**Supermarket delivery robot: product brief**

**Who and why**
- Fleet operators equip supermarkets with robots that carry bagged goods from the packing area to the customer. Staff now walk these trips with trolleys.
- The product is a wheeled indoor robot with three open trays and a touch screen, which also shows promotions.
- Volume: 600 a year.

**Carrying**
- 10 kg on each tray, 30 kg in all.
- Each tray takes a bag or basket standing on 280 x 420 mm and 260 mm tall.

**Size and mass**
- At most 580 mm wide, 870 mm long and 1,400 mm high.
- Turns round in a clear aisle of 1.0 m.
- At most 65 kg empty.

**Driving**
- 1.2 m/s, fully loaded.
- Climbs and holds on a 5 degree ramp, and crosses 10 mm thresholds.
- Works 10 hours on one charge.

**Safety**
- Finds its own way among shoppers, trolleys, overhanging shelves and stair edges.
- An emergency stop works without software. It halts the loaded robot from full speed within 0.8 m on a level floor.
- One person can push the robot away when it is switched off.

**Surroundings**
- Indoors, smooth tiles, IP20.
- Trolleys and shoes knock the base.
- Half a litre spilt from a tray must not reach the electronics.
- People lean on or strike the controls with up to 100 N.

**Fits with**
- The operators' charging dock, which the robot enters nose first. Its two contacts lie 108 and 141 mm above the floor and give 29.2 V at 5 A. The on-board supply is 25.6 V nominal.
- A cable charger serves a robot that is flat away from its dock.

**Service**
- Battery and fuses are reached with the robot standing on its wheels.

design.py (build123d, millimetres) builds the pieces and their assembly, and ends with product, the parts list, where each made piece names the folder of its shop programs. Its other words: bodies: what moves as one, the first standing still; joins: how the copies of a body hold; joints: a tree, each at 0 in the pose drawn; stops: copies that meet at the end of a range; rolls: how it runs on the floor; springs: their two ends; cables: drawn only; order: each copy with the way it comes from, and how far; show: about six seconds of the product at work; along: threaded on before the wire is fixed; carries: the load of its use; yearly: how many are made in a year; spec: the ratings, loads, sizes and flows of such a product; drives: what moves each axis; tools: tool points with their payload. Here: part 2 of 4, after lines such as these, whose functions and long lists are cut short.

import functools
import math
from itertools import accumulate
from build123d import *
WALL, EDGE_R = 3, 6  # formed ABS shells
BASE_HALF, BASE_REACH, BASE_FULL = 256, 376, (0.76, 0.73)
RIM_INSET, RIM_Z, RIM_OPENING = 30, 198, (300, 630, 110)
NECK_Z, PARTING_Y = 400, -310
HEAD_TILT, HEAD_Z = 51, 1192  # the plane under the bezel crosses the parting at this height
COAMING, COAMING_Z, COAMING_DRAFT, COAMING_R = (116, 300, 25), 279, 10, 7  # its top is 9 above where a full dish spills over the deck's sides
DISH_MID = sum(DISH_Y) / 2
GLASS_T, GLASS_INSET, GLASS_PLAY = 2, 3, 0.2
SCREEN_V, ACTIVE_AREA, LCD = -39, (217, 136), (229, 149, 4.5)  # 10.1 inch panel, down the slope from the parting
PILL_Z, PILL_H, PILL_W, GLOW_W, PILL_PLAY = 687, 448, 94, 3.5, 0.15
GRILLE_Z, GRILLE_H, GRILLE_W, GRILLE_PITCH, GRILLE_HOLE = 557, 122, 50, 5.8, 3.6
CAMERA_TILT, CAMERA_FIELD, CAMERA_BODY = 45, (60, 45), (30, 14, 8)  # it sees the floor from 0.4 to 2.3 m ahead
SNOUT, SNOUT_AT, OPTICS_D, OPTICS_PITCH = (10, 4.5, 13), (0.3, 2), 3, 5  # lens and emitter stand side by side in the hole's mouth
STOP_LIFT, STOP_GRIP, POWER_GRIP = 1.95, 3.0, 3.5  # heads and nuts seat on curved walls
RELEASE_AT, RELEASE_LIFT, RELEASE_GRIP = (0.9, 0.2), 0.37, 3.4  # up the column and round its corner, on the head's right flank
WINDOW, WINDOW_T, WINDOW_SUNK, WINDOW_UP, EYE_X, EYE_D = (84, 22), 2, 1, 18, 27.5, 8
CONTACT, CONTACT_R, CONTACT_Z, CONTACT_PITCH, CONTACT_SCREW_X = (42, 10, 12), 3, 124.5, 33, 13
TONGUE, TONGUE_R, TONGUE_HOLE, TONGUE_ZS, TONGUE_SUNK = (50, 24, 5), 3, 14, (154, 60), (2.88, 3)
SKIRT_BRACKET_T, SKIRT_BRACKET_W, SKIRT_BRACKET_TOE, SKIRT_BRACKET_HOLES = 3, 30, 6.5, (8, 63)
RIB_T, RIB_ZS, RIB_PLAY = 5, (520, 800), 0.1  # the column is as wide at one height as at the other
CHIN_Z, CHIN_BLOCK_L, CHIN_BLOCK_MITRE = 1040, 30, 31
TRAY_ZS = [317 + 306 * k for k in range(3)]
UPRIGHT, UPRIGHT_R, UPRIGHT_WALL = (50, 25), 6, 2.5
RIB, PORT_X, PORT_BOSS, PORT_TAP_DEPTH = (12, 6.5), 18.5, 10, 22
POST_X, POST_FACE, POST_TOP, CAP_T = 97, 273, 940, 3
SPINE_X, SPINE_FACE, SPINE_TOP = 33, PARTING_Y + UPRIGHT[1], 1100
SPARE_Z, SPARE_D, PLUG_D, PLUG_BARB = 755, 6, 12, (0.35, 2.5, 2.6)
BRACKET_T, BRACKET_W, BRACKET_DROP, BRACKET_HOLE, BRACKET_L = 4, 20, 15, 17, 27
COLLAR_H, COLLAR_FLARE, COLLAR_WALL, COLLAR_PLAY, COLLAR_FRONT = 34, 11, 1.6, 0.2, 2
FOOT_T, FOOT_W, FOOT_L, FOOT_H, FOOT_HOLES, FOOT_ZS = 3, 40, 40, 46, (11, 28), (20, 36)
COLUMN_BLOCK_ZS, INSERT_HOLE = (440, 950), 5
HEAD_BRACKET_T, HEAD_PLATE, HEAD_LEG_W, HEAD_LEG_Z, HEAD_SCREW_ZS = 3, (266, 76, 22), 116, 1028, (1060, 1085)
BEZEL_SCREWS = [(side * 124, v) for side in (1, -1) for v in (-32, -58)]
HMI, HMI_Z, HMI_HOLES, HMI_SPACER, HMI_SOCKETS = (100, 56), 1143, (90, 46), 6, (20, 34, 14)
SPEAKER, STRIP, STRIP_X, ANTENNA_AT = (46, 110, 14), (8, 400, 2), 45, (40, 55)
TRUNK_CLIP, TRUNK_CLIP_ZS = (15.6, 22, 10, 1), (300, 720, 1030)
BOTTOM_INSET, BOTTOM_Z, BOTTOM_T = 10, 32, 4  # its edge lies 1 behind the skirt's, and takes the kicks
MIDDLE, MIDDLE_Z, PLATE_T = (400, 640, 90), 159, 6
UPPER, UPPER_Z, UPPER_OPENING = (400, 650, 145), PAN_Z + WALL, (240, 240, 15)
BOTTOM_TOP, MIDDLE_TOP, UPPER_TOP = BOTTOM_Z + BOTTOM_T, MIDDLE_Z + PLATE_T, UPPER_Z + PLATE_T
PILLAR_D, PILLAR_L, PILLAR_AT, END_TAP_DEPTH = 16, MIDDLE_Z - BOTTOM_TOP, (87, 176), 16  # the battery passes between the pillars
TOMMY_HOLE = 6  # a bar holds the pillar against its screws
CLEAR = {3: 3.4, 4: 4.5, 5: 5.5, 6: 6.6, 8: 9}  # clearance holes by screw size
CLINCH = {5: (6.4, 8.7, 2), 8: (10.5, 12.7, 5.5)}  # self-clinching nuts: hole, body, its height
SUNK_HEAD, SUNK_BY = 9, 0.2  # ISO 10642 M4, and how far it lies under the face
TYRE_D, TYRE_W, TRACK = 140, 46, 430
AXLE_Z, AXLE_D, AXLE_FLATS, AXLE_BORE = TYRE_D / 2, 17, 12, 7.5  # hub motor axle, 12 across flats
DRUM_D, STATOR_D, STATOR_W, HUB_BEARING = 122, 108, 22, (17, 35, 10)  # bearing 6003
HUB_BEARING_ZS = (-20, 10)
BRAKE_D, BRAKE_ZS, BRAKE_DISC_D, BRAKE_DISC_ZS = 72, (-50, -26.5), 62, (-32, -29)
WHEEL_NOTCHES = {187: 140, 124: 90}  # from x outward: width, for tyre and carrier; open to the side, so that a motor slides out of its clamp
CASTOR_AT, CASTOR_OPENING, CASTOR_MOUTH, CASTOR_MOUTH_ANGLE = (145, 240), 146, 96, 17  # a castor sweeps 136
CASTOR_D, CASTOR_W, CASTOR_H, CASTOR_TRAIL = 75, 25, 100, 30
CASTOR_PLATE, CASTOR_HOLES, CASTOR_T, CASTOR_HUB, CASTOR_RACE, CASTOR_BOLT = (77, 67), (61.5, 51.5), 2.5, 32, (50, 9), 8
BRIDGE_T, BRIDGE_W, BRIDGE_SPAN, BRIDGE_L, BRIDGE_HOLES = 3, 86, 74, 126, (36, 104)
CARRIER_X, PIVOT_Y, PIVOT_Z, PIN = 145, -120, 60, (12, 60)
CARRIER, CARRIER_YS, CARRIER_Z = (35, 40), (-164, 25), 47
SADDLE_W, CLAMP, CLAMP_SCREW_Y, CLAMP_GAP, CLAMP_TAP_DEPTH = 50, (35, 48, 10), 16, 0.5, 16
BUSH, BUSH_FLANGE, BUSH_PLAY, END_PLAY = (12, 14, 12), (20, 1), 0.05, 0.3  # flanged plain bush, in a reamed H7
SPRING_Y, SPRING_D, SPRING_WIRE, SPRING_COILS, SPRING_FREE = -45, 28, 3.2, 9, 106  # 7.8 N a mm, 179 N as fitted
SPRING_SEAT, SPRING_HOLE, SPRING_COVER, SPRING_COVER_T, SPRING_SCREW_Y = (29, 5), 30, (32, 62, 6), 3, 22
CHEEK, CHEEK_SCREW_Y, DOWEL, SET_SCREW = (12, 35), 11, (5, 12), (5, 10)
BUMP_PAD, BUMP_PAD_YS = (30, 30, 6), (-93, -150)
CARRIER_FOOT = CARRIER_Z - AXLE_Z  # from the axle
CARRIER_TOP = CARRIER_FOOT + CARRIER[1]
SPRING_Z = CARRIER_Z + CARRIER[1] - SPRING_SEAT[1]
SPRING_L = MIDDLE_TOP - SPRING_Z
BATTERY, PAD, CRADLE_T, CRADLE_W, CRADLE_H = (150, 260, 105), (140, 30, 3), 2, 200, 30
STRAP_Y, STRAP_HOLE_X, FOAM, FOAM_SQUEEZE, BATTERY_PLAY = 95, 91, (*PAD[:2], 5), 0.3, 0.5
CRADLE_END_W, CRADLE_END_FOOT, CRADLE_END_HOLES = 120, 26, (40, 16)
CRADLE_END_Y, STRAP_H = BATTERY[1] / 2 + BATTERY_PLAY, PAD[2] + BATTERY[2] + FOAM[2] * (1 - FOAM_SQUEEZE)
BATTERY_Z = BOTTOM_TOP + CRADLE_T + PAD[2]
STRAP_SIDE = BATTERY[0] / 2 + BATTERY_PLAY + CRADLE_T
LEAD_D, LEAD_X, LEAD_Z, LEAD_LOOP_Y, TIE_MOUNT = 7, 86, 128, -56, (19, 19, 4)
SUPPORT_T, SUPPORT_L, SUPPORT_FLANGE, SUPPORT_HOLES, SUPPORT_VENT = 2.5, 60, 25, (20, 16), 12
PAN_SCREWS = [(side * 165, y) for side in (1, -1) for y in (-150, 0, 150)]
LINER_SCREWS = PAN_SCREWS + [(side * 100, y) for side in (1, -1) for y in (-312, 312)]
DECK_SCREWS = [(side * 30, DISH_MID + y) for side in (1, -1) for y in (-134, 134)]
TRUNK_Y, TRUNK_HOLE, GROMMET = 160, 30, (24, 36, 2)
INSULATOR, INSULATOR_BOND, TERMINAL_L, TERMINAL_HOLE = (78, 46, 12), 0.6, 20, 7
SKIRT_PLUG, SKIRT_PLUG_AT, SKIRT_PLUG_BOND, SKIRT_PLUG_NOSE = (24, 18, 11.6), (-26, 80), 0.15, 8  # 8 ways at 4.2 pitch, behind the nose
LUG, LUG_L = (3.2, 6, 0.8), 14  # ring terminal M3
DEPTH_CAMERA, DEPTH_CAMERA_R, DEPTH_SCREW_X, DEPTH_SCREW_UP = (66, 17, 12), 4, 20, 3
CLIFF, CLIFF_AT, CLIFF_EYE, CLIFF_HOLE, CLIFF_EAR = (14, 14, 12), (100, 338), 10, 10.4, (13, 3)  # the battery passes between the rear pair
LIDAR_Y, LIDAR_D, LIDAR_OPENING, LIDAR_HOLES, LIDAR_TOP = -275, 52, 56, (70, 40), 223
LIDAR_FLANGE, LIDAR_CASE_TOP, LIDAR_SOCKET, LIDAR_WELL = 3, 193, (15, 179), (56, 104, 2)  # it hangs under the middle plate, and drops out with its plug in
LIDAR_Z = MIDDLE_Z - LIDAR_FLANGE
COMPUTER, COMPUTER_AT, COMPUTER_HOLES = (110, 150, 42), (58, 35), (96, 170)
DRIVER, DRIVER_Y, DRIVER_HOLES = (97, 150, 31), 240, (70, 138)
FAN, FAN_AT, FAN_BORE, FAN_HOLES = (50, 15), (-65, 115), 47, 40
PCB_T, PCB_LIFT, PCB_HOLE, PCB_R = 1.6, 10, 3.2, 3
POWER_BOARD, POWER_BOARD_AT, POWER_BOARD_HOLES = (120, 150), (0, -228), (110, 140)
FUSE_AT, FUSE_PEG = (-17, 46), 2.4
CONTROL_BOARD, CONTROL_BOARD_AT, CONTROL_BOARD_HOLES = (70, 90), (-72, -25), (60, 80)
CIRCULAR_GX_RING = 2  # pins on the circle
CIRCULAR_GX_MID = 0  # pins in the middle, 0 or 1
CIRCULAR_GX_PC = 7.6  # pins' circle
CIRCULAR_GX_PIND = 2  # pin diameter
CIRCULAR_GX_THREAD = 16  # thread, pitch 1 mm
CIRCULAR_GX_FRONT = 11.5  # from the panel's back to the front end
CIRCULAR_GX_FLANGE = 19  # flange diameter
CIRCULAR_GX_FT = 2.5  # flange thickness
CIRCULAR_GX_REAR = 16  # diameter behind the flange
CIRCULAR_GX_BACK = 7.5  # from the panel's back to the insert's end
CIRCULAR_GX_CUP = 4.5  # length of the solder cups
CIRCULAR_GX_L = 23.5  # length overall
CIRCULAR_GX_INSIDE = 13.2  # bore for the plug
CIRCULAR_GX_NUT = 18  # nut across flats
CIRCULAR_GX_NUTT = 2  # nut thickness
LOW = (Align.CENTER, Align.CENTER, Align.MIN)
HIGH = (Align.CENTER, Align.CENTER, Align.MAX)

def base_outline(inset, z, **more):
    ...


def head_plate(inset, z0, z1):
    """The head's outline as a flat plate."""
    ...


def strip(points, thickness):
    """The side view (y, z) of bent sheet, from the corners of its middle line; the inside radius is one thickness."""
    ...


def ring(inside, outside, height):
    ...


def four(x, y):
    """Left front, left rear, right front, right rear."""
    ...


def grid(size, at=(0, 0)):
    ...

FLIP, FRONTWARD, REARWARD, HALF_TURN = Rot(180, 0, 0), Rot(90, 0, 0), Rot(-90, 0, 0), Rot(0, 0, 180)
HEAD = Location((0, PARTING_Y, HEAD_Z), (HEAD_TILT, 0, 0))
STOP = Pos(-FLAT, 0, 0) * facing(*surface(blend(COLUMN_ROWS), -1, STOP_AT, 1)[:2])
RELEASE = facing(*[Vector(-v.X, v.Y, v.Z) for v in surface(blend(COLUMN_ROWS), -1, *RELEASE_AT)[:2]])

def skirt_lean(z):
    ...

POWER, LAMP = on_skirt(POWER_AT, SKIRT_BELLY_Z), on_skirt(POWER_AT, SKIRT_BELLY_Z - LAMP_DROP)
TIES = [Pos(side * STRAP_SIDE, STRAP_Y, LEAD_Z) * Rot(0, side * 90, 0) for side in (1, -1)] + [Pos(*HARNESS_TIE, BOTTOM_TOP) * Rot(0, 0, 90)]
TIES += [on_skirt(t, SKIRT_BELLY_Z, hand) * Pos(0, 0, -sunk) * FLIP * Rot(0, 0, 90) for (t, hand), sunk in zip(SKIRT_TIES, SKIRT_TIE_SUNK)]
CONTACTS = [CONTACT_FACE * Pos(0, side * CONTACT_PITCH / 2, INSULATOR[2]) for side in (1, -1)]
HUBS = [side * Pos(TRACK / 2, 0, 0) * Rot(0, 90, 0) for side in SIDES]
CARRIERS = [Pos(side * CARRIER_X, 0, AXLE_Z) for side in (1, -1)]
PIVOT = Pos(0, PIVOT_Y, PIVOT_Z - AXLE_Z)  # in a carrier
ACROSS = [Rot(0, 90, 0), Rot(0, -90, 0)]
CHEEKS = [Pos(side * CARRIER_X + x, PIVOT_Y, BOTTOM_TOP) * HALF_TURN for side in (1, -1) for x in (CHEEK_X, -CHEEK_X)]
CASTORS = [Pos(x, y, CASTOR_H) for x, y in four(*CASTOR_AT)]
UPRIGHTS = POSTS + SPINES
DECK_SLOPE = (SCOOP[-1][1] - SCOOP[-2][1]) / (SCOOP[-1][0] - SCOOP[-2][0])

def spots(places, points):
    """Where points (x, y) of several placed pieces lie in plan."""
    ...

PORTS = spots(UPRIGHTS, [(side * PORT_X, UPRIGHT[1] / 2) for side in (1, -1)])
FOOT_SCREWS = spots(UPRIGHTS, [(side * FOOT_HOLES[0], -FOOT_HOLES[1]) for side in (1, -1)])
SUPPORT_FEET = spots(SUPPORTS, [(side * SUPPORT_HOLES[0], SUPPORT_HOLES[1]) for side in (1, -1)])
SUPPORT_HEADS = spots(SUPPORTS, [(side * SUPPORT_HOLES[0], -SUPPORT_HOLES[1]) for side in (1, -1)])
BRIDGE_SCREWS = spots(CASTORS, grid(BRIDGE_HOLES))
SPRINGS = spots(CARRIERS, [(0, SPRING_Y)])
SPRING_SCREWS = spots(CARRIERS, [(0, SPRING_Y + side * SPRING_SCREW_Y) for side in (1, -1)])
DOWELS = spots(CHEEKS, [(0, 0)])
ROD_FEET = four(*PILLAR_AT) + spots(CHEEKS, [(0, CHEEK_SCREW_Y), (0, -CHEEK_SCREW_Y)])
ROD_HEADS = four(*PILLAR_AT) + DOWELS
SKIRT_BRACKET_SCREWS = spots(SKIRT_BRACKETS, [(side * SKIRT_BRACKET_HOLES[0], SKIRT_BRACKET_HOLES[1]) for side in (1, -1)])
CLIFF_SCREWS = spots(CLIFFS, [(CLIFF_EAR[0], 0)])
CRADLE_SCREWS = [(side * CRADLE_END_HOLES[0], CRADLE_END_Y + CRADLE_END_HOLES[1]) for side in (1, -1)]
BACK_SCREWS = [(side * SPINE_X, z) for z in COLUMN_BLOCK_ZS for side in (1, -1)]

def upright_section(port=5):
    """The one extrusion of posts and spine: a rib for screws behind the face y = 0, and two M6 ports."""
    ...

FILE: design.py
# Cross holes: height above the floor, diameter, depth; those of 5 are tapped M5
RIB_HOLES = [(z, 5, RIB[1] + 4) for z in [UPPER_TOP + z for z in FOOT_ZS] + [z - BRACKET_DROP for z in TRAY_ZS]]
POST_HOLES = RIB_HOLES + [(SPARE_Z, SPARE_D, RIB[1] + 4)]
SPINE_HOLES = RIB_HOLES + [(z, CLEAR[4], UPRIGHT[1] + 4) for z in (*COLUMN_BLOCK_ZS, CHIN_Z)]
SPINE_HOLES += [(z, 5, UPRIGHT[1] + 4) for z in (GRILLE_Z, *HEAD_SCREW_ZS)]


def upright(top, holes, sunk=()):
    with BuildPart() as bar:
        extrude(upright_section(), top - UPPER_TOP)
        with Locations((PORT_X, UPRIGHT[1] / 2), (-PORT_X, UPRIGHT[1] / 2)):
            Cylinder(6 / 2, PORT_TAP_DEPTH, align=LOW, mode=Mode.SUBTRACT)
        for z, size, depth in holes:
            with Locations(Pos(0, 0, z - UPPER_TOP) * FRONTWARD):
                Hole(size / 2, depth)
        for z in sunk:
            with Locations(Pos(0, 0, z - UPPER_TOP) * FRONTWARD):
                CounterSinkHole(CLEAR[4] / 2, SUNK_HEAD / 2 + SUNK_BY, RIB[1], 90)
    return bar.part


def make_post():
    return upright(POST_TOP, POST_HOLES)


def make_spine():
    return upright(SPINE_TOP, SPINE_HOLES, [CHIN_Z])


def make_post_cap():
    with BuildPart() as cap:
        with BuildSketch():
            RectangleRounded(*UPRIGHT, UPRIGHT_R)
        extrude(amount=CAP_T)
    return cap.part


COLLAR_FOOT = Plane((0, 0, 0), x_dir=(1, 0, 0), z_dir=(0, -DECK_SLOPE, 1))


def collar_body(wall=0):
    """Blends the post into the sloping deck; open in front, where the lowest bracket sits. With a wall: the room inside."""
    with BuildPart() as body:
        for k in range(6):
            low = 1 - k / 5
            out = COLLAR_PLAY + COLLAR_WALL + COLLAR_FLARE * low ** 2.5 + low - wall * (1 + low ** 2 / 2)
            with BuildSketch(Plane.XY.offset(COLLAR_H - (COLLAR_H + 4) * low)):
                RectangleRounded(UPRIGHT[0] + 2 * out, UPRIGHT[1] + 2 * out, UPRIGHT_R + out)
        loft()
        split(bisect_by=COLLAR_FOOT)
        split(bisect_by=Plane((0, COLLAR_FRONT - UPRIGHT[1] / 2, 0), z_dir=(0, 1, -math.tan(math.radians(1)))))
    return body.part


def make_post_collar():
    with BuildPart() as collar:
        add(collar_body())
        add(collar_body(COLLAR_WALL), mode=Mode.SUBTRACT)
    return collar.part


def make_foot_angle():
    half = FOOT_T / 2
    with BuildPart() as angle:
        extrude(strip([(-FOOT_L, half), (-half, half), (-half, FOOT_H)], FOOT_T), FOOT_W / 2, both=True)
        with Locations(*[(side * FOOT_HOLES[0], -FOOT_HOLES[1]) for side in (1, -1)], *[Pos(0, 0, z) * FRONTWARD for z in FOOT_ZS]):
            Hole(CLEAR[5] / 2, 2 * FOOT_T)
    return angle.part


def make_head_bracket():
    """In the head's frame: its plate lies under z = 0, and its leg hangs down the front of the spine."""
    half, tilt = HEAD_BRACKET_T / 2, math.radians(HEAD_TILT)
    knee = (-half * (1 + math.sin(tilt)) / math.cos(tilt), -half)
    leg = HEAD.inverse() * Pos(0, PARTING_Y - half, 0)
    toe = (leg * Pos(0, 0, HEAD_LEG_Z)).position
    with BuildPart() as bracket:
        extrude(strip([(-HEAD_PLATE[1], -half), knee, (toe.Y, toe.Z)], HEAD_BRACKET_T), HEAD_LEG_W / 2, both=True)
        with BuildSketch():
            with Locations((0, -HEAD_PLATE[1])):
                RectangleRounded(HEAD_PLATE[0], HEAD_PLATE[1] - HEAD_PLATE[2], 6, align=(Align.CENTER, Align.MIN))
        extrude(amount=-HEAD_BRACKET_T)
        with BuildSketch():
            with Locations((0, -48)):
                SlotOverall(90, 28)
            with Locations(*BEZEL_SCREWS):
                Circle(CLEAR[4] / 2)
        extrude(amount=-HEAD_BRACKET_T, mode=Mode.SUBTRACT)
        with BuildSketch(Plane(leg * FRONTWARD)):
            with Locations(*[(side * SPINE_X, z) for side in (1, -1) for z in HEAD_SCREW_ZS]):
                Circle(CLEAR[5] / 2)
            with Locations(*grid(HMI_HOLES, (0, HMI_Z))):
                Circle(3 / 2)
            with Locations((SPINE_X, CHIN_Z), (-SPINE_X, CHIN_Z)):
                Circle(CLEAR[4] / 2)
            with Locations((0, HEAD_LEG_Z)):
                SlotOverall(2 * (SPINE_TOP - HEAD_LEG_Z), 26, rotation=90)
        extrude(amount=HEAD_BRACKET_T, both=True, mode=Mode.SUBTRACT)
    return bracket.part


# ---------------------------------------------------------------- chassis
def plate(size, y, thickness, holes, openings=()):
    """A laser-cut plate of a size or a sketch. holes: (diameter, places), tapped where the diameter is a screw's; openings: (size, places)."""
    with BuildPart() as part:
        with BuildSketch():
            with Locations((0, y)):
                add(size) if isinstance(size, Sketch) else RectangleRounded(*size)
            for diameter, places in holes:
                with Locations(*places):
                    Circle(diameter / 2, mode=Mode.SUBTRACT)
            for opening, places in openings:
                with Locations(*places):
                    RectangleRounded(*opening, mode=Mode.SUBTRACT)
        extrude(amount=thickness)
    return part.part


def make_bottom_plate():
    with BuildSketch() as blank:
        add(Face(base_outline(BOTTOM_INSET, 0)))
        for x, y in four(*CASTOR_AT):
            outward = math.degrees(math.atan2(math.copysign(math.tan(math.radians(CASTOR_MOUTH_ANGLE)), y), math.copysign(1, x)))
            with Locations(Pos(x, y) * Rot(0, 0, outward)):
                Circle(CASTOR_OPENING / 2, mode=Mode.SUBTRACT)
                Rectangle(CASTOR_OPENING, CASTOR_MOUTH, align=(Align.MIN, Align.CENTER), mode=Mode.SUBTRACT)
        for x, width in WHEEL_NOTCHES.items():
            with Locations(Pos(x, 0), HALF_TURN * Pos(x, 0)):
                RectangleRounded(BASE_HALF, width, 6, align=(Align.MIN, Align.CENTER), mode=Mode.SUBTRACT)
    return plate(blank.sketch, 0, BOTTOM_T, [
        (CLIFF_HOLE, four(*CLIFF_AT)),
        (CLEAR[6], ROD_FEET),
        (DOWEL[0], DOWELS),  # reamed
        (4, four(STRAP_HOLE_X, STRAP_Y) + CRADLE_SCREWS + grid(DRIVER_HOLES, (0, DRIVER_Y))),
        (3, grid(POWER_BOARD_HOLES, POWER_BOARD_AT) + CLIFF_SCREWS),
    ])


def make_middle_plate():
    return plate(MIDDLE, 0, PLATE_T, [
        (TRUNK_HOLE, [(0, -TRUNK_Y), (0, TRUNK_Y)]),
        (FAN_BORE, [FAN_AT]),
        (SPRING_HOLE, SPRINGS),
        (CLEAR[6], ROD_HEADS),
        (5, SUPPORT_FEET + BRIDGE_SCREWS + SPRING_SCREWS),
        (4, LINER_SCREWS + SKIRT_BRACKET_SCREWS + grid(COMPUTER_HOLES, COMPUTER_AT) + grid((FAN_HOLES, FAN_HOLES), FAN_AT)),
        (3, grid(LIDAR_HOLES, (0, LIDAR_Y)) + grid(CONTROL_BOARD_HOLES, CONTROL_BOARD_AT)),
    ], [((50, 100, 15), [(side * 148, 75) for side in (1, -1)]), ((80, 70, 15), [(0, 235)]),
        (LIDAR_WELL, [(0, LIDAR_Y + (LIDAR_WELL[1] - LIDAR_WELL[0]) / 2)])])


def make_upper_plate():
    return plate(UPPER, 0, PLATE_T, [
        (TRUNK_HOLE, [(0, -TRUNK_Y)]),
        (CLEAR[6], PORTS),
        (CLEAR[5], SUPPORT_HEADS),
        (5, FOOT_SCREWS),
        (4, PAN_SCREWS + DECK_SCREWS),
    ], [(UPPER_OPENING, [(0, DISH_MID)])])


def make_pillar():
    with BuildPart() as pillar:
        Cylinder(PILLAR_D / 2, PILLAR_L, align=LOW)
        chamfer(pillar.edges().filter_by(GeomType.CIRCLE), 0.5)
        with Locations(FLIP, Pos(0, 0, PILLAR_L)):
            Cylinder(6 / 2, END_TAP_DEPTH, align=HIGH, mode=Mode.SUBTRACT)
            Cylinder(5 / 2, END_TAP_DEPTH + 3, align=HIGH, mode=Mode.SUBTRACT)
        with Locations(Pos(0, 0, PILLAR_L / 2) * FRONTWARD):
            Hole(TOMMY_HOLE / 2)
    return pillar.part


LEAD_IN, DOWEL_DEPTH = 0.5, DOWEL[1] - BOTTOM_T + 3


def make_pivot_cheek():
    """Stands between bottom and middle plate, on a dowel; a pair of them holds a carrier's pin."""
    thickness, width = CHEEK
    pivot = Pos(0, 0, PIVOT_Z - BOTTOM_TOP)
    with BuildPart() as cheek:
        Box(*CHEEK, PILLAR_L, align=LOW)
        with Locations(*[pivot * way * Pos(0, 0, thickness / 2) for way in ACROSS]):
            CounterSinkHole(PIN[0] / 2, PIN[0] / 2 + LEAD_IN, counter_sink_angle=90)
        with Locations(pivot * REARWARD * Pos(0, 0, width / 2)):
            Hole(SET_SCREW[0] / 2, width / 2)
        with Locations(Pos(0, 0, PILLAR_L), *[Pos(0, side * CHEEK_SCREW_Y, 0) * FLIP for side in (1, -1)]):
            Cylinder(6 / 2, END_TAP_DEPTH, align=HIGH, mode=Mode.SUBTRACT)
            Cylinder(5 / 2, END_TAP_DEPTH + 2, align=HIGH, mode=Mode.SUBTRACT)
        Cylinder(DOWEL[0] / 2, DOWEL_DEPTH, align=LOW, mode=Mode.SUBTRACT)
    return cheek.part


SADDLE_Z = AXLE_FLATS / 2 - CLAMP_GAP
AXLE_SLOT = AXLE_D + 0.2


def make_wheel_carrier():
    """The axle runs along x through the origin, and lies on its lower flat. The tail ahead of the pivot stops the wheel's rise."""
    width, height = CARRIER
    with BuildPart() as carrier:
        with Locations((0, sum(CARRIER_YS) / 2, CARRIER_FOOT)):
            Box(width, CARRIER_YS[1] - CARRIER_YS[0], height, align=LOW)
        for slot, floor in ((SADDLE_W, SADDLE_Z), (AXLE_SLOT, -AXLE_FLATS / 2)):
            with Locations((0, 0, floor)):
                Box(width, slot, height, align=LOW, mode=Mode.SUBTRACT)
        with Locations(*[PIVOT * way * Pos(0, 0, width / 2) for way in ACROSS]):
            CounterSinkHole(BUSH[1] / 2, BUSH[1] / 2 + LEAD_IN, counter_sink_angle=90)
        with Locations(*[(0, side * CLAMP_SCREW_Y, SADDLE_Z) for side in (1, -1)]):
            Hole(6 / 2, CLAMP_TAP_DEPTH)
            Hole(5 / 2)
        with Locations((0, SPRING_Y, CARRIER_TOP)):
            Hole(SPRING_SEAT[0] / 2, SPRING_SEAT[1])
    return carrier.part


def make_wheel_spring():
    """It stands in the carrier's seat, and its top coil in the middle plate's hole."""
    return ring(SPRING_D - 2 * SPRING_WIRE, SPRING_D, SPRING_L)


def make_spring_cover():
    """Its screws are long enough to catch with the spring free, and draw it down."""
    return plate(SPRING_COVER, 0, SPRING_COVER_T, [(CLEAR[5], [(0, SPRING_SCREW_Y), (0, -SPRING_SCREW_Y)])])


def make_axle_clamp():
    with BuildPart() as clamp:
        Box(*CLAMP, align=LOW)
        with Locations((0, CLAMP_SCREW_Y), (0, -CLAMP_SCREW_Y)):
            Hole(CLEAR[6] / 2)
    return clamp.part


def make_bump_pad():
    with BuildPart() as pad:
        Box(*BUMP_PAD, align=LOW)
    return pad.part


def hat(inside, height, length, thickness):
    """The side view of a bridge that stands on z = 0."""
    y, low, high = (inside + thickness) / 2, thickness / 2, height + thickness / 2
    return strip([(-length / 2, low), (-y, low), (-y, high), (y, high), (y, low), (length / 2, low)], thickness)


def make_castor_bridge():
    """Hangs upside down under the middle plate."""
    with BuildPart() as bridge:
        extrude(hat(BRIDGE_SPAN, MIDDLE_Z - CASTOR_H - BRIDGE_T, BRIDGE_L, BRIDGE_T), BRIDGE_W / 2, both=True)
        ends = bridge.edges().filter_by(Axis.Z).group_by(Axis.Y)
        fillet(ends[0] + ends[-1], 14)
        with Locations(*grid(BRIDGE_HOLES)):
            Hole(CLEAR[5] / 2)
        with Locations(*grid(CASTOR_HOLES)):
            Hole(CLINCH[8][0] / 2)
    return bridge.part


def make_battery_cradle():
    half = CRADLE_T / 2
    front = -CRADLE_END_Y - half
    with BuildPart() as cradle:
        extrude(strip([(front, CRADLE_H), (front, half), (BATTERY[1] / 2, half)], CRADLE_T), CRADLE_W / 2, both=True)
        fillet(cradle.edges().filter_by(Axis.Y).group_by(Axis.Z)[-1], 8)
        with Locations(*four(STRAP_HOLE_X, STRAP_Y)):
            Hole(CLEAR[4] / 2)
        with BuildSketch():
            RectangleRounded(120, 130, 15)
        extrude(amount=CRADLE_T, mode=Mode.SUBTRACT)
    return cradle.part


def make_cradle_end():
    """With this and the wheel driver unscrewed and the straps slackened, the battery slides out at the rear."""
    half = CRADLE_T / 2
    with BuildPart() as end:
        extrude(strip([(half, CRADLE_H), (half, half), (CRADLE_END_FOOT, half)], CRADLE_T), CRADLE_END_W / 2, both=True)
        fillet(end.edges().filter_by(Axis.Y).group_by(Axis.Z)[-1], 8)
        with Locations(*[(x, y - CRADLE_END_Y) for x, y in CRADLE_SCREWS]):
            Hole(CLEAR[4] / 2)
    return end.part


def make_battery_strap():
    with BuildPart() as strap:
        extrude(hat(BATTERY[0] + 2 * BATTERY_PLAY, STRAP_H, CRADLE_W, CRADLE_T), PAD[1] / 2, both=True)
        with Locations((0, STRAP_HOLE_X), (0, -STRAP_HOLE_X)):
            Hole(CLEAR[4] / 2)
    return strap.part


def make_battery_pad():
    with BuildPart() as pad:
        Box(*PAD, align=LOW)
    return pad.part


def make_strap_pad():
    with BuildPart() as pad:
        Box(*FOAM, align=LOW)
    return pad.part


def make_support():
    low, high = SUPPORT_T / 2, UPPER_Z - MIDDLE_TOP - SUPPORT_T / 2
    x, y = SUPPORT_HOLES
    with BuildPart() as support:
        extrude(strip([(SUPPORT_FLANGE, low), (0, low), (0, high), (-SUPPORT_FLANGE, high)], SUPPORT_T), SUPPORT_L / 2, both=True)
        with Locations((x, y), (-x, y)):
            Hole(CLEAR[5] / 2)
        with Locations((x, -y), (-x, -y)):
            Hole(CLINCH[5][0] / 2)
        with Locations(*[Pos(k * 1.5 * SUPPORT_VENT, 0, (low + high) / 2) * FRONTWARD for k in (-1, 0, 1)]):
            Hole(SUPPORT_VENT / 2)
    return support.part

def make_skirt_bracket():
    """Its foot lies on the middle plate; its leg leans with the skirt, which it meets at y = 0."""
    half, lean = SKIRT_BRACKET_T / 2, skirt_lean(TONGUE_ZS[0])
    leg = Pos(0, 0, TONGUE_ZS[0] - MIDDLE_TOP) * Rot(90 - lean, 0, 0)
    toe = (leg * Pos(0, -SKIRT_BRACKET_TOE, -half)).position
    knee = (toe.Y + (half - toe.Z) * math.tan(math.radians(lean)), half)
    x, y = SKIRT_BRACKET_HOLES
    with BuildPart() as bracket:
        extrude(strip([(y + x, half), knee, (toe.Y, toe.Z)], SKIRT_BRACKET_T), SKIRT_BRACKET_W / 2, both=True)
        with Locations((x, y), (-x, y)):
            Hole(CLEAR[4] / 2)
        with Locations(leg):
            Hole(4 / 2, 2 * SKIRT_BRACKET_T)
    return bracket.part


def make_contact_insulator():
    """Bonded in the front skirt, which gives by the 8 that the contacts stand proud, and springs back."""
    with BuildPart() as block:
        Box(*INSULATOR, align=LOW)
        with GridLocations(2 * CONTACT_SCREW_X, CONTACT_PITCH, 2, 2):
            Hole(CLEAR[3] / 2)
        with GridLocations(0, CONTACT_PITCH, 1, 2):
            Hole(TERMINAL_HOLE / 2)  # each lead is screwed to its contact metal to metal, by a post
    return block.part


def make_power_board():
    return plate((*POWER_BOARD, PCB_R), 0, PCB_T, [(PCB_HOLE, grid(POWER_BOARD_HOLES)), (FUSE_PEG, [FUSE_AT])])


def make_control_board():
    return plate((*CONTROL_BOARD, PCB_R), 0, PCB_T, [(PCB_HOLE, grid(CONTROL_BOARD_HOLES))])


# ---------------------------------------------------------------- hub motor, bought: its axis is z, outboard up
MAGNET_T, DRUM_WALL, AIR_GAP = 3, 3.5, 0.5
TEETH, TOOTH_W, YOKE = 27, 5.5, (64, 72)  # the yoke's inside and outside
AXLE_END, AXLE_SHOULDER = CARRIER_X - CARRIER[0] / 2 - 2 - TRACK / 2, CARRIER_X + CARRIER[0] / 2 - TRACK / 2


def make_hub_stator():
    with BuildPart() as stator:
        with BuildSketch(Plane.XY.offset(-STATOR_W / 2)):
            Circle(YOKE[1] / 2)
            with PolarLocations(STATOR_D / 2, TEETH):
                Rectangle(STATOR_D - YOKE[0], TOOTH_W)
            Circle(STATOR_D / 2, mode=Mode.INTERSECT)
            Circle(YOKE[0] / 2, mode=Mode.SUBTRACT)
        extrude(amount=STATOR_W)
        Cylinder(YOKE[0] / 2 + 1, 4)
        Cylinder(11, 2 * HUB_BEARING_ZS[1])
        with Locations((0, 0, AXLE_END)):
            Cylinder(AXLE_D / 2, HUB_BEARING_ZS[1] + HUB_BEARING[2] - AXLE_END, align=LOW)
            Cylinder(AXLE_BORE / 2, -AXLE_END - 4, align=LOW, mode=Mode.SUBTRACT)
            with GridLocations(AXLE_FLATS + AXLE_D, 0, 2, 1):
                Box(AXLE_D, AXLE_D, AXLE_SHOULDER - AXLE_END, align=LOW, mode=Mode.SUBTRACT)
    return stator.part


def make_hub_winding():
    with BuildPart() as turns:
        add(ring(YOKE[1], STATOR_D - 6, 6))
        fillet(turns.edges().group_by(Axis.Z)[-1], 4)
    return turns.part


def make_hub_drum():
    side, seat = TYRE_W / 2, HUB_BEARING_ZS[1]
    with BuildPart() as drum:
        with BuildSketch(Plane.XZ):
            Polygon((0, side), (0, side - 2), (14, side - 2), (14, seat + HUB_BEARING[2]), (HUB_BEARING[1] / 2, seat + HUB_BEARING[2]),
                    (HUB_BEARING[1] / 2, seat + 1), (22, seat + 1), (24, side - DRUM_WALL), (DRUM_D / 2 - DRUM_WALL, side - DRUM_WALL),
                    (DRUM_D / 2 - DRUM_WALL, DRUM_WALL - side), (DRUM_D / 2, DRUM_WALL - side), (DRUM_D / 2, side), align=None)
        revolve(axis=Axis.Z)
    return drum.part


def make_hub_cover():
    side, seat = TYRE_W / 2, HUB_BEARING_ZS[0]
    with BuildPart() as cover:
        with BuildSketch(Plane.XZ):
            Polygon((14, -side - 3), (22, -side - 3), (25, -side), (DRUM_D / 2, -side), (DRUM_D / 2, DRUM_WALL - side), (21, DRUM_WALL - side),
                    (21, seat + 9), (HUB_BEARING[1] / 2, seat + 9), (HUB_BEARING[1] / 2, seat), (14, seat), align=None)
        revolve(axis=Axis.Z)
    return cover.part


def make_hub_magnets():
    inside = STATOR_D + 2 * AIR_GAP
    with BuildPart() as magnets:
        Cylinder(inside / 2 + MAGNET_T, STATOR_W)
        Hole(inside / 2)
        with PolarLocations(inside / 2, 30):
            Box(4, 1, STATOR_W, mode=Mode.SUBTRACT)
    return magnets.part


def make_hub_brake():
    """On the axle. Its springs squeeze the disc unless its coil is fed."""
    with BuildPart() as brake:
        with Locations((0, 0, BRAKE_ZS[0])):
            Cylinder(BRAKE_D / 2, BRAKE_ZS[1] - BRAKE_ZS[0], align=LOW)
        Hole(AXLE_D / 2)
        with Locations((0, 0, BRAKE_DISC_ZS[0] - 0.2)):
            Cylinder(BRAKE_DISC_D / 2 + 1, BRAKE_DISC_ZS[1] - BRAKE_DISC_ZS[0] + 0.4, align=LOW, mode=Mode.SUBTRACT)
            Cylinder(21, BRAKE_D, align=LOW, mode=Mode.SUBTRACT)
    return brake.part


def make_brake_disc():
    """Splined to the cover."""
    with BuildPart() as disc:
        with Locations((0, 0, BRAKE_DISC_ZS[0])):
            Cylinder(BRAKE_DISC_D / 2, BRAKE_DISC_ZS[1] - BRAKE_DISC_ZS[0], align=LOW)
            Cylinder(20, -TYRE_W / 2 - 3 - BRAKE_DISC_ZS[0], align=LOW)
        Hole(15)
    return disc.part


def make_tyre():
    with BuildPart() as tyre:
        Cylinder(TYRE_D / 2, TYRE_W)
        fillet(tyre.edges().filter_by(GeomType.CIRCLE), 6)
        Hole(DRUM_D / 2)
        for z in (-9, 7):
            add(Pos(0, 0, z) * ring(TYRE_D - 4, TYRE_D + 2, 2), mode=Mode.SUBTRACT)
    return tyre.part


# ---------------------------------------------------------------- castor, bought: the plate's top is z = 0, the wheel trails to +y
CASTOR_AXLE = Pos(0, CASTOR_TRAIL, CASTOR_D / 2 - CASTOR_H) * Rot(0, 90, 0)
CROWN_Z = -CASTOR_T - CASTOR_RACE[1]


def make_castor_plate():
    with BuildPart() as part:
        with BuildSketch():
            RectangleRounded(*CASTOR_PLATE, 6)
            with Locations(*grid(CASTOR_HOLES)):
                Circle(8.2 / 2, mode=Mode.SUBTRACT)
        extrude(amount=-CASTOR_T)
        with Locations((0, 0, -CASTOR_T)):
            Cone(23, 18, 4, align=HIGH)  # upper ball race
            Cylinder(5, CASTOR_RACE[1] + CASTOR_T + 0.2, align=HIGH)  # king pin
        with Locations((0, 0, CROWN_Z - CASTOR_T - 0.2)):
            Cone(4.8, 7.4, 2.4, align=HIGH)
    return part.part


def make_castor_fork():
    with BuildPart() as fork:
        with BuildSketch(Plane.XZ):
            with Locations((0, CROWN_Z - CASTOR_H)):
                RectangleRounded(CASTOR_HUB + 2 * CASTOR_T, 2 * CASTOR_H, 6)
                RectangleRounded(CASTOR_HUB, 2 * (CASTOR_H - CASTOR_T), 3.5, mode=Mode.SUBTRACT)
        extrude(amount=2 * CASTOR_D, both=True)
        with BuildSketch(Plane.YZ):
            with Locations((CASTOR_TRAIL, CASTOR_D / 2 - CASTOR_H)):
                Circle(10.4)
            with Locations((0, CROWN_Z - CASTOR_RACE[1] / 2)):
                Rectangle(*CASTOR_RACE)
            make_hull()
        extrude(amount=CASTOR_D, both=True, mode=Mode.INTERSECT)
        with Locations((0, 0, CROWN_Z)):
            Cone(CASTOR_RACE[0] / 2, 23, CASTOR_RACE[1] / 2, align=LOW)  # lower ball race
            Hole(5.1, CASTOR_RACE[1])
        with Locations(CASTOR_AXLE):
            Cylinder(CASTOR_BOLT / 2, CASTOR_HUB + 2 * CASTOR_T)
        with BuildSketch(*[Plane(CASTOR_AXLE * turn).offset(CASTOR_HUB / 2 + CASTOR_T) for turn in (Pos(), FLIP)]):
            RegularPolygon(6.5, 6, major_radius=False)
        extrude(amount=5)
    return fork.part


def make_castor_wheel():
    with BuildPart() as wheel:
        Cylinder(CASTOR_D / 2, CASTOR_W)
        fillet(wheel.edges().filter_by(GeomType.CIRCLE), 4)
        with Locations((0, 0, CASTOR_W / 2), (0, 0, -CASTOR_W / 2)):
            Cylinder(25, 15, mode=Mode.SUBTRACT)
        Cylinder(9.2, CASTOR_HUB - 0.4)
        Hole(CASTOR_BOLT / 2 + 0.1)
    return wheel.part


# ---------------------------------------------------------------- electrics, bought
SOCKET_H = 5
BATTERY_SOCKETS = {"supply": (-40, 55), "data": (20, 75)}  # x, z on its rear
COMPUTER_SOCKETS = {"supply": (-40, 14), "camera": (-22, 28), "lidar": (-4, 14), "screen": (14, 28), "floor": (34, 28), "serial": (-42, 30)}  # x, z on its front
DRIVER_SOCKETS = {"supply": (0, -50), "left": (32, -40), "right": (-32, -40), "can": (0, -15), "brakes": (34, -15)}  # x, y on its top


def make_battery():
    with BuildPart() as pack:
        Box(*BATTERY, align=LOW)
        fillet(pack.edges().filter_by(Axis.Z), 6)
        with Locations(*[Pos(x, BATTERY[1] / 2, z) * REARWARD for x, z in BATTERY_SOCKETS.values()]):
            Box(9, 18, SOCKET_H, align=LOW)
    return pack.part


def cased_unit(size, ears, holes):
    """A metal case on a flange with four screw holes."""
    with BuildPart() as unit:
        with BuildSketch():
            RectangleRounded(*ears, 4)
            with Locations(*grid(holes)):
                Circle(CLEAR[4] / 2, mode=Mode.SUBTRACT)
        extrude(amount=3)
        Box(*size, align=LOW)
    return unit.part


def make_computer():
    width, length, height = COMPUTER
    with BuildPart() as computer:
        add(cased_unit(COMPUTER, (width, length + 32), COMPUTER_HOLES))
        with Locations((0, 0, height)), GridLocations(8, 0, 13, 1):
            Box(5, length, 7, align=HIGH, mode=Mode.SUBTRACT)
        with Locations(*[Pos(x, -length / 2, z) * FRONTWARD for x, z in COMPUTER_SOCKETS.values()]):
            Box(13, 9, SOCKET_H, align=LOW)
    return computer.part


def make_wheel_driver():
    width, length, height = DRIVER
    with BuildPart() as driver:
        add(cased_unit((width, length - 24, height), (width, length), DRIVER_HOLES))
        with Locations((0, 30, height)), GridLocations(8, 0, 11, 1):
            Box(4, 56, 5, align=HIGH, mode=Mode.SUBTRACT)
        with Locations(*[(x, y, height) for x, y in DRIVER_SOCKETS.values()]):
            Box(22, 11, SOCKET_H, align=LOW)
    return driver.part


def make_lidar():
    with BuildPart() as lidar:
        with BuildSketch():
            RectangleRounded(LIDAR_HOLES[0] + 10, LIDAR_D + 4, 5)
            with Locations(*grid(LIDAR_HOLES)):
                Circle(CLEAR[3] / 2, mode=Mode.SUBTRACT)
        extrude(amount=LIDAR_FLANGE)
        Box(LIDAR_D + 2, LIDAR_D + 2, LIDAR_CASE_TOP - LIDAR_Z, align=LOW)
        Cylinder(LIDAR_D / 2, LIDAR_TOP - LIDAR_Z, align=LOW)
        fillet(lidar.edges().group_by(Axis.Z)[-1], 3)
        with Locations(Pos(LIDAR_SOCKET[0], LIDAR_D / 2 + 1, LIDAR_SOCKET[1] - LIDAR_Z) * REARWARD):
            Box(12, 9, SOCKET_H, align=LOW)
    return lidar.part


def make_depth_camera():
    with BuildPart() as camera:
        with BuildSketch():
            RectangleRounded(*DEPTH_CAMERA[:2], DEPTH_CAMERA_R)
        extrude(amount=DEPTH_CAMERA[2])
        with Locations((EYE_X, 0, DEPTH_CAMERA[2]), (-EYE_X, 0, DEPTH_CAMERA[2])):
            Cylinder(EYE_D / 2 - 0.2, WINDOW_T, align=LOW)  # the lenses stand in the window's eyes, and place it
        with Locations((DEPTH_SCREW_X, DEPTH_SCREW_UP, 0), (-DEPTH_SCREW_X, DEPTH_SCREW_UP, 0)):
            Cylinder(3 / 2, 7, align=LOW, mode=Mode.SUBTRACT)
    return camera.part


def make_cliff_sensor():
    """Its eye looks down through the bottom plate."""
    with BuildPart() as sensor:
        with BuildSketch():
            SlotCenterPoint((CLIFF_EAR[0] / 2, 0), (CLIFF_EAR[0], 0), 8)
            with Locations((CLIFF_EAR[0], 0)):
                Circle(CLEAR[3] / 2, mode=Mode.SUBTRACT)
        extrude(amount=CLIFF_EAR[1])
        Box(*CLIFF, align=LOW)
        Cylinder(CLIFF_EYE / 2, BOTTOM_T, align=HIGH)
    return sensor.part


def make_fan():
    side, depth = FAN
    with BuildPart() as fan:
        with BuildSketch():
            RectangleRounded(side, side, 4)
            Circle(FAN_BORE / 2, mode=Mode.SUBTRACT)
            with GridLocations(FAN_HOLES, FAN_HOLES, 2, 2):
                Circle(4.3 / 2, mode=Mode.SUBTRACT)
        extrude(amount=depth)
        Cylinder(12.5, depth - 1, align=LOW)
        with PolarLocations(18, 3):
            Box(13, 3, 2, align=LOW)
        with Locations((0, 0, 8.5)), PolarLocations(16, 7):
            Box(11, 11, 1, rotation=(45, 0, 0))
    return fan.part


def make_screen_board():
    with BuildPart() as board:
        with Locations(*grid(HMI_HOLES)):
            Cylinder(3, HMI_SPACER, align=LOW)
        with Locations((0, 0, HMI_SPACER)):
            Box(*HMI, PCB_T, align=LOW)
            Box(34, 30, 8, align=LOW)  # processor under its shield
        with Locations((0, 0, HMI_SPACER)), GridLocations(HMI[0] - HMI_SOCKETS[0], 0, 2, 1):
            Box(*HMI_SOCKETS, align=LOW)  # two sockets look out at each side
        with Locations(*grid(HMI_HOLES)):
            Hole(CLEAR[3] / 2)
    return board.part


def make_touch_glass():
    with BuildPart() as glass:
        add(head_plate(GLASS_INSET, 0, GLASS_T))
        with Locations((0, SCREEN_V)):
            Box(*ACTIVE_AREA, 3 * GLASS_T, mode=Mode.SUBTRACT)
    return glass.part


def make_display():
    with BuildPart() as display:
        Box(*LCD, align=HIGH)
        Box(*ACTIVE_AREA, GLASS_T, align=LOW)
    return display.part


def make_front_camera():
    """Its snout ends at z = 0, with the lens on one side and the infrared emitter on the other."""
    with BuildPart() as camera:
        with BuildSketch():
            SlotOverall(*SNOUT[:2])
        extrude(amount=-SNOUT[2])
        with GridLocations(OPTICS_PITCH, 0, 2, 1):
            Hole(OPTICS_D / 2, 0.2)
        with Locations((0, 0, -SNOUT[2])):
            Box(*CAMERA_BODY, align=HIGH)
    return camera.part


def make_speaker():
    with BuildPart() as speaker:
        with BuildSketch():
            SlotCenterToCenter(2 * SPINE_X, 14)
            with Locations((SPINE_X, 0), (-SPINE_X, 0)):
                Circle(CLEAR[5] / 2, mode=Mode.SUBTRACT)
        extrude(amount=3)
        with BuildSketch():
            RectangleRounded(*SPEAKER[:2], 8)
        extrude(amount=SPEAKER[2])
        with Locations((0, 26, SPEAKER[2]), (0, -26, SPEAKER[2])):
            Cone(6, 19, 5, align=HIGH, mode=Mode.SUBTRACT)
    return speaker.part


def make_slab(size):
    """A plain bought part: LED strip, antenna."""
    with BuildPart() as slab:
        Box(*size, align=LOW)
    return slab.part


def make_button_body():
    """19 mm panel push button with four separate contacts, two tags each; its head seats on z = 0."""
    with BuildPart() as body:
        Cylinder(11, 2, align=LOW)
        chamfer(body.edges().sort_by(Axis.Z)[-1], 0.8)
        Cylinder(19 / 2, 16, align=HIGH)
        Cylinder(8.5, 30, align=HIGH)
        with Locations((0, 0, -30)), GridLocations(3.6, 7, 4, 2):
            Box(0.5, 2.8, 7, align=HIGH)
        with Locations((0, 0, -3.1)):
            Cylinder(8.6, 9, align=LOW, mode=Mode.SUBTRACT)
    return body.part


def make_button_cap(raised):
    with BuildPart() as cap:
        with Locations((0, 0, -0.5)):
            Cylinder(8.5, 2.5 + raised, align=LOW)
        fillet(cap.edges().sort_by(Axis.Z)[-1], 0.4 * raised)
    return cap.part


def make_circular_gx_shell():
    with BuildPart() as shell:
        with BuildSketch(Plane.XY.offset(-CIRCULAR_GX_BACK)):
            Circle(CIRCULAR_GX_REAR / 2)
        extrude(amount=CIRCULAR_GX_BACK)
        with BuildSketch(Plane.XY.offset(-CIRCULAR_GX_FT)):
            Circle(CIRCULAR_GX_FLANGE / 2)
        extrude(amount=CIRCULAR_GX_FT)
        with BuildSketch():
            Circle(CIRCULAR_GX_THREAD / 2)
        extrude(amount=CIRCULAR_GX_FRONT)
        chamfer(shell.faces().sort_by(Axis.Z)[-1].edges(), 0.4)
        Cylinder(CIRCULAR_GX_INSIDE / 2, 3 * CIRCULAR_GX_L, mode=Mode.SUBTRACT)
        with Locations((0, CIRCULAR_GX_INSIDE / 2, 0)):  # the slot for the plug's key
            Box(2.2, 1.2, CIRCULAR_GX_FRONT + 1, align=(Align.CENTER, Align.CENTER, Align.MIN), mode=Mode.SUBTRACT)
    return shell.part


def make_circular_gx_insert():
    with BuildPart() as insert:
        with Locations((0, 0, -CIRCULAR_GX_BACK)):
            Cylinder(CIRCULAR_GX_INSIDE / 2 - 0.03, CIRCULAR_GX_BACK + 1, align=(Align.CENTER, Align.CENTER, Align.MIN))
        with PolarLocations(CIRCULAR_GX_PC / 2, CIRCULAR_GX_RING, start_angle=90 + 180 / CIRCULAR_GX_RING):
            Cylinder(CIRCULAR_GX_PIND / 2 + 0.03, 3 * CIRCULAR_GX_L, mode=Mode.SUBTRACT)
        if CIRCULAR_GX_MID:
            Cylinder(CIRCULAR_GX_PIND / 2 + 0.03, 3 * CIRCULAR_GX_L, mode=Mode.SUBTRACT)
    return insert.part


def make_circular_gx_pins():
    with BuildPart() as pins:
        with BuildSketch(Plane.XY.offset(-CIRCULAR_GX_BACK - CIRCULAR_GX_CUP)) as ends:
            with PolarLocations(CIRCULAR_GX_PC / 2, CIRCULAR_GX_RING, start_angle=90 + 180 / CIRCULAR_GX_RING):
                Circle(CIRCULAR_GX_PIND / 2)
            if CIRCULAR_GX_MID:
                Circle(CIRCULAR_GX_PIND / 2)
        extrude(amount=CIRCULAR_GX_L - 2)
        chamfer(pins.faces().group_by(Axis.Z)[-1].edges(), 0.2 * CIRCULAR_GX_PIND)
        with BuildSketch(Plane.XY.offset(-CIRCULAR_GX_BACK - CIRCULAR_GX_CUP)):  # hollow ends for the solder
            with PolarLocations(CIRCULAR_GX_PC / 2, CIRCULAR_GX_RING, start_angle=90 + 180 / CIRCULAR_GX_RING):
                Circle(0.32 * CIRCULAR_GX_PIND)
            if CIRCULAR_GX_MID:
                Circle(0.32 * CIRCULAR_GX_PIND)
        extrude(amount=CIRCULAR_GX_CUP - 0.5, mode=Mode.SUBTRACT)
    return pins.part


def make_circular_gx_nut():
    with BuildPart() as nut:
        with BuildSketch(Plane.XY.offset(2)):
            RegularPolygon(CIRCULAR_GX_NUT / 2, 6, major_radius=False)
            Circle(CIRCULAR_GX_THREAD / 2 + 0.04, mode=Mode.SUBTRACT)
        extrude(amount=CIRCULAR_GX_NUTT)
    return nut.part


def make_skirt_socket():
    """The half of the in-line connector that is stuck in the skirt, on z = 0; its mouth is at x = 0."""
    length, width, height = SKIRT_PLUG
    with BuildPart() as socket:
        Box(length, width, height, align=(Align.MAX, Align.CENTER, Align.MIN))
        with Locations((0, 0, height / 2)):
            Box(length, width - 2, height - 2, mode=Mode.SUBTRACT)
    return socket.part


def make_skirt_plug():
    """The half on the harness, with its latch."""
    length, width, height = SKIRT_PLUG
    with BuildPart() as plug:
        with Locations((0, 0, height / 2)):
            Box(length, width - 2.2, height - 2.2)
            Box(length, width, height, align=(Align.MIN, Align.CENTER, Align.CENTER))
        with Locations((0, 0, height)):
            Box(2 * SKIRT_PLUG_NOSE, 4, 2, align=LOW)
        split(bisect_by=Plane.YZ.offset(SKIRT_PLUG_NOSE), keep=Keep.BOTTOM)
    return plug.part


def make_plug(head, shank, length):
    """A round head on a plain shank."""
    with BuildPart() as plug:
        Cylinder(head / 2, 1, align=LOW)
        chamfer(plug.edges().sort_by(Axis.Z)[-1], 0.5)
        Cylinder(shank / 2, length, align=HIGH)
    return plug.part


def make_hole_plug():
    """Its split shank ends in barbs that catch behind the post's rib."""
    barb, lead, slit = PLUG_BARB
    grip = RIB[1] + 0.1
    with BuildPart() as plug:
        add(make_plug(PLUG_D, SPARE_D - 0.1, grip))
        with Locations((0, 0, -grip)):
            Cone(SPARE_D / 2 - 2 * barb, SPARE_D / 2 + barb, lead, align=HIGH)
        Box(slit, 2 * SPARE_D, grip + lead, align=HIGH, mode=Mode.SUBTRACT)
    return plug.part


def make_grommet():
    bore, lip, thick = GROMMET
    with BuildPart() as grommet:
        Cylinder(TRUNK_HOLE / 2, PLATE_T, align=LOW)
        with Locations((0, 0, -thick), (0, 0, PLATE_T)):
            Cylinder(lip / 2, thick, align=LOW)
        Hole(bore / 2)
    return grommet.part


def make_tie_mount():
    """Stuck on z = 0; its tie grips a lead that runs along y."""
    with BuildPart() as mount:
        Box(*TIE_MOUNT, align=LOW)
        with BuildSketch(Plane.XZ):
            with Locations((0, LEAD_X - STRAP_SIDE)):
                Circle(LEAD_D / 2 + 1.4)
                Circle(LEAD_D / 2 + 0.1, mode=Mode.SUBTRACT)
        extrude(amount=2.4, both=True)
    return mount.part


def make_ring_terminal():
    """Its crimp barrel lies along +x."""
    bore, eye, thick = LUG
    with BuildPart() as lug:
        with BuildSketch():
            Circle(eye / 2)
            Rectangle(LUG_L / 2 + 1, 3, align=(Align.MIN, Align.CENTER))
            Circle(bore / 2, mode=Mode.SUBTRACT)
        extrude(amount=thick)
        with Locations(Pos(LUG_L, 0, 2.1) * Rot(0, 90, 0)):
            Cylinder(2.1, LUG_L / 2, align=HIGH)
    return lug.part


def make_trunk_clip():
    width, depth, height, wall = TRUNK_CLIP
    with BuildPart() as clip:
        with BuildSketch():
            RectangleRounded(width, depth, 2 * wall)
            RectangleRounded(width - 2 * wall, depth - 2 * wall, wall, mode=Mode.SUBTRACT)
        extrude(amount=height)
    return clip.part


# ---------------------------------------------------------------- fasteners, bought
BUTTON_HEADS = {3: (5.7, 1.65, 2), 4: (7.6, 2.2, 2.5), 5: (9.5, 2.75, 3), 6: (10.5, 3.3, 4), 8: (14, 4.4, 5)}  # ISO 7380: head, its height, key


@functools.cache
def screw(size, length):
    """ISO 7380, its head on z = 0."""
    head, height, key = BUTTON_HEADS[size]
    with BuildPart() as part:
        Cylinder(size / 2, length, align=HIGH)
        Cylinder(head / 2, height, align=LOW)
        fillet(part.edges().sort_by(Axis.Z)[-1], 0.8 * height)
        with BuildSketch(Plane.XY.offset(height)):
            RegularPolygon(key / 2, 6, major_radius=False)
        extrude(amount=-0.8 * height, mode=Mode.SUBTRACT)
    return part.part


def sunk_screw(length):
    """ISO 10642 M4, its top on z = 0."""
    with BuildPart() as part:
        Cylinder(4 / 2, length, align=HIGH)
        Cone(4 / 2, SUNK_HEAD / 2, (SUNK_HEAD - 4) / 2, align=HIGH)
        with BuildSketch():
            RegularPolygon(2.5 / 2, 6, major_radius=False)
        extrude(amount=-1.8, mode=Mode.SUBTRACT)
    return part.part


def make_set_screw():
    """ISO 4026, its top on z = 0."""
    with BuildPart() as part:
        Cylinder(SET_SCREW[0] / 2, SET_SCREW[1], align=HIGH)
        chamfer(part.edges().sort_by(Axis.Z)[0], 0.6)
        with BuildSketch():
            RegularPolygon(2.5 / 2, 6, major_radius=False)
        extrude(amount=-3, mode=Mode.SUBTRACT)
    return part.part


def make_pin(diameter, length):
    """ISO 2338, on z = 0."""
    with BuildPart() as pin:
        Cylinder(diameter / 2, length, align=LOW)
        chamfer(pin.edges().filter_by(GeomType.CIRCLE), diameter / 10)
    return pin.part


def make_bush():
    """Its flange lies on z = 0."""
    bore, outside, length = BUSH
    with BuildPart() as bush:
        Cylinder(BUSH_FLANGE[0] / 2, BUSH_FLANGE[1], align=LOW)
        Cylinder(outside / 2, length - BUSH_FLANGE[1], align=HIGH)
        chamfer(bush.edges().sort_by(Axis.Z)[0], LEAD_IN)
        Hole((bore + BUSH_PLAY) / 2)
    return bush.part


@functools.cache
def clinch_nut(size):
    hole, body, height = CLINCH[size]
    with BuildPart() as nut:
        Cylinder(body / 2, height, align=LOW)
        Cylinder(hole / 2, 0.9, align=HIGH)
        Hole(size / 2)
    return nut.part


PITCH = {3: 0.5, 4: 0.7, 5: 0.8, 6: 1, 8: 1.25}
STANDOFFS = {3: (5.5, 6), 4: (7, 8)}  # across flats; length of stud and depth of thread


@functools.cache
def standoff(size, length):
    """A hexagon standoff on z = 0, tapped above, with a stud below."""
    flats, shank = STANDOFFS[size]
    undercut = 1.5 * PITCH[size]
    with BuildPart() as part:
        Cylinder(0.59 * flats, length, align=LOW)
        chamfer(part.edges().filter_by(GeomType.CIRCLE), 0.08 * flats)
        with BuildSketch():
            RegularPolygon(flats / 2, 6, major_radius=False, rotation=30)
        extrude(amount=length, mode=Mode.INTERSECT)
        with Locations((0, 0, length)):
            Hole(size / 2, shank)
        Cylinder(size / 2 - 0.65 * PITCH[size], undercut, align=HIGH)
        with Locations((0, 0, -undercut)):
            Cylinder(size / 2, shank - undercut, align=HIGH)
        chamfer(part.edges().group_by(Axis.Z)[0], 0.6 * PITCH[size])
    return part.part


def make_insert():
    with BuildPart() as insert:
        Cylinder(INSERT_HOLE / 2, 6, align=HIGH)
        Hole(4 / 2)
    return insert.part


def make_panel_nut(size, flats, height):
    with BuildPart() as nut:
        with BuildSketch():
            RegularPolygon(flats / 2, 6, major_radius=False, rotation=30)
            Circle(size / 2, mode=Mode.SUBTRACT)
        extrude(amount=-height)
    return nut.part


def standing(points, z, turn=Pos()):
    return [Pos(x, y, z) * turn for x, y in points]


def several(places, piece):
    return [place * piece for place in places]


def on(places, *inner):
    return [place * spot for place in places for spot in inner]


POWER_PCB = Pos(*POWER_BOARD_AT, BOTTOM_TOP + PCB_LIFT)
CONTROL_PCB = Pos(*CONTROL_BOARD_AT, MIDDLE_TOP + PCB_LIFT)
POWER_POSTS, CONTROL_POSTS = grid(POWER_BOARD_HOLES, POWER_BOARD_AT), grid(CONTROL_BOARD_HOLES, CONTROL_BOARD_AT)
SCREEN_BOARD = Pos(0, PARTING_Y, HMI_Z) * REARWARD
BRACKETS = [place * Pos(0, 0, z) for z in TRAY_ZS for place in UPRIGHTS]
BLOCKS = [Pos(x, PARTING_Y, z) * FRONTWARD for x, z in BACK_SCREWS]
BUTTONS = [STOP * Pos(0, 0, STOP_LIFT), POWER, RELEASE * Pos(0, 0, RELEASE_LIFT)]
STRIPS = [Pos(side * STRIP_X, PARTING_Y, PILL_Z) * FRONTWARD for side in (1, -1)]  # stuck on the spine, they shine forward into the guide
CHINS = [Pos(side * SPINE_X, PARTING_Y - HEAD_BRACKET_T, CHIN_Z) * FRONTWARD for side in (1, -1)]
RIBS = [Pos(0, PARTING_Y, z) * Rot(0, turn, 0) for z in RIB_ZS for turn in (0, 180)]
CASTOR_BOLTS = [Pos(x, y) for x, y in grid(CASTOR_HOLES)]
ANTENNAS = [HEAD * Pos(side * ANTENNA_AT[0], ANTENNA_AT[1], 0) * FLIP for side in (1, -1)]
LINER_POST_H, DECK_POST_H = RIM_Z - WALL - MIDDLE_TOP, COAMING_Z - WALL - UPPER_TOP
BORE, OUTSIDE, WIDTH = HUB_BEARING
STRAPS, TERMINALS = [(0, -STRAP_Y), (0, STRAP_Y)], on(CONTACTS, FLIP)
LUGS = on(TERMINALS, Pos(0, 0, TERMINAL_L) * Rot(0, 0, 180))
TRUNK_CLIPS = [Pos(SPINE_X - (UPRIGHT[0] + TRUNK_CLIP[0]) / 2, SPINE_FACE - 1 - TRUNK_CLIP[1] / 2, z) for z in TRUNK_CLIP_ZS]

if __name__ == "__main__":
    assembly = Compound(children=[
        Pos(0, 0, BOTTOM_Z) * make_bottom_plate(),  # Bottom plate-1
        *several(standing(four(*CASTOR_AT), MIDDLE_Z, FLIP), make_castor_bridge()),  # Castor bridge
        *several(standing(BRIDGE_SCREWS, MIDDLE_Z - BRIDGE_T, FLIP), screw(5, 10)),  # Bridge screw
        *several(on(on(CASTORS, Pos(0, 0, BRIDGE_T)), *CASTOR_BOLTS), clinch_nut(8)),  # Bridge nut
        *several(CASTORS, make_castor_plate()),  # Castor plate
        *several(CASTORS, make_castor_fork()),  # Castor fork
        *several(on(CASTORS, CASTOR_AXLE), make_castor_wheel()),  # Castor wheel
        *several(on(on(CASTORS, *CASTOR_BOLTS), Pos(0, 0, -CASTOR_T) * FLIP), screw(8, 12)),  # Castor screw
        *several(standing(four(*PILLAR_AT), BOTTOM_TOP), make_pillar()),  # Pillar
        *several(CHEEKS, make_pivot_cheek()),  # Pivot cheek
        *several(standing(DOWELS, BOTTOM_Z), make_pin(*DOWEL)),  # Cheek dowel
        *several(standing(ROD_FEET, BOTTOM_Z, FLIP) + standing(ROD_HEADS, MIDDLE_TOP), screw(6, 16)),  # Rod screw
        *several(standing(spots(CARRIERS, [(0, y) for y in BUMP_PAD_YS]), BOTTOM_TOP), make_bump_pad()),  # Bump pad
        *several(CARRIERS, make_wheel_carrier()),  # Wheel carrier
        *several(on(CARRIERS, *[PIVOT * way * Pos(0, 0, CARRIER[0] / 2) for way in ACROSS]), make_bush()),  # Bush
        *several(on(CARRIERS, PIVOT * ACROSS[0] * Pos(0, 0, -PIN[1] / 2)), make_pin(*PIN)),  # Pivot pin
        *several(on(CHEEKS, Pos(0, PIN[0] / 2 + SET_SCREW[1], PIVOT_Z - BOTTOM_TOP) * REARWARD), make_set_screw()),  # Pin screw
        *several(standing(SPRINGS, SPRING_Z), make_wheel_spring()),  # Wheel spring
        *several(standing(SPRINGS, MIDDLE_TOP), make_spring_cover()),  # Spring cover

        *several(standing(SPRING_SCREWS, MIDDLE_TOP + SPRING_COVER_T), screw(5, 25)),  # Cover screw
        *several(on(CARRIERS, Pos(0, 0, AXLE_FLATS / 2)), make_axle_clamp()),  # Axle clamp
        *several(on(CARRIERS, *[Pos(0, side * CLAMP_SCREW_Y, AXLE_FLATS / 2 + CLAMP[2]) for side in (1, -1)]), screw(6, 25)),  # Clamp screw
        *several(HUBS, make_hub_stator()),  # Hub stator
        *several(on(HUBS, Pos(0, 0, STATOR_W / 2), FLIP * Pos(0, 0, STATOR_W / 2)), make_hub_winding()),  # Hub winding
        *several(on(HUBS, FLIP * Pos(0, 0, 2)), ring(22, 52, PCB_T)),  # Hub encoder
        *several(on(HUBS, *[Pos(0, 0, z) for z in HUB_BEARING_ZS]), ring(BORE, 25.8, WIDTH)),  # Hub bearing inner
        *several(on(HUBS, *[Pos(0, 0, z) for z in HUB_BEARING_ZS]), ring(26, OUTSIDE, WIDTH)),  # Hub bearing outer
        *several(on(HUBS, Pos(0, 0, -TYRE_W / 2 - 3)), ring(AXLE_D + 0.1, 28, 5)),  # Hub seal
        *several(on(HUBS, Pos(0, 0, HUB_BEARING_ZS[0] + WIDTH - 1)), ring(OUTSIDE + 1, 42, 5)),  # Encoder magnet
        *several(HUBS, make_hub_magnets()),  # Hub magnets
        *several(HUBS, make_hub_drum()),  # Hub drum
        *several(HUBS, make_hub_cover()),  # Hub cover
        *several(HUBS, make_hub_brake()),  # Hub brake
        *several(HUBS, make_brake_disc()),  # Brake disc
        *several(HUBS, make_tyre()),  # Tyre
        Pos(0, 0, BOTTOM_TOP) * make_battery_cradle(),  # Battery cradle-1
        *several(standing(STRAPS, BOTTOM_TOP + CRADLE_T), make_battery_pad()),  # Battery pad
        Pos(0, CRADLE_END_Y, BOTTOM_TOP) * make_cradle_end(),  # Cradle end-1
        *several(standing(CRADLE_SCREWS, BOTTOM_TOP + CRADLE_T), screw(4, 6)),  # Cradle screw
        Pos(0, 0, BATTERY_Z) * make_battery(),  # Battery-1
        *several(standing(STRAPS, BOTTOM_TOP + CRADLE_T, Rot(0, 0, 90)), make_battery_strap()),  # Battery strap
        *several(standing(STRAPS, BOTTOM_TOP + CRADLE_T + STRAP_H - FOAM[2]), make_strap_pad()),  # Strap pad
        *several(TIES, make_tie_mount()),  # Tie mount
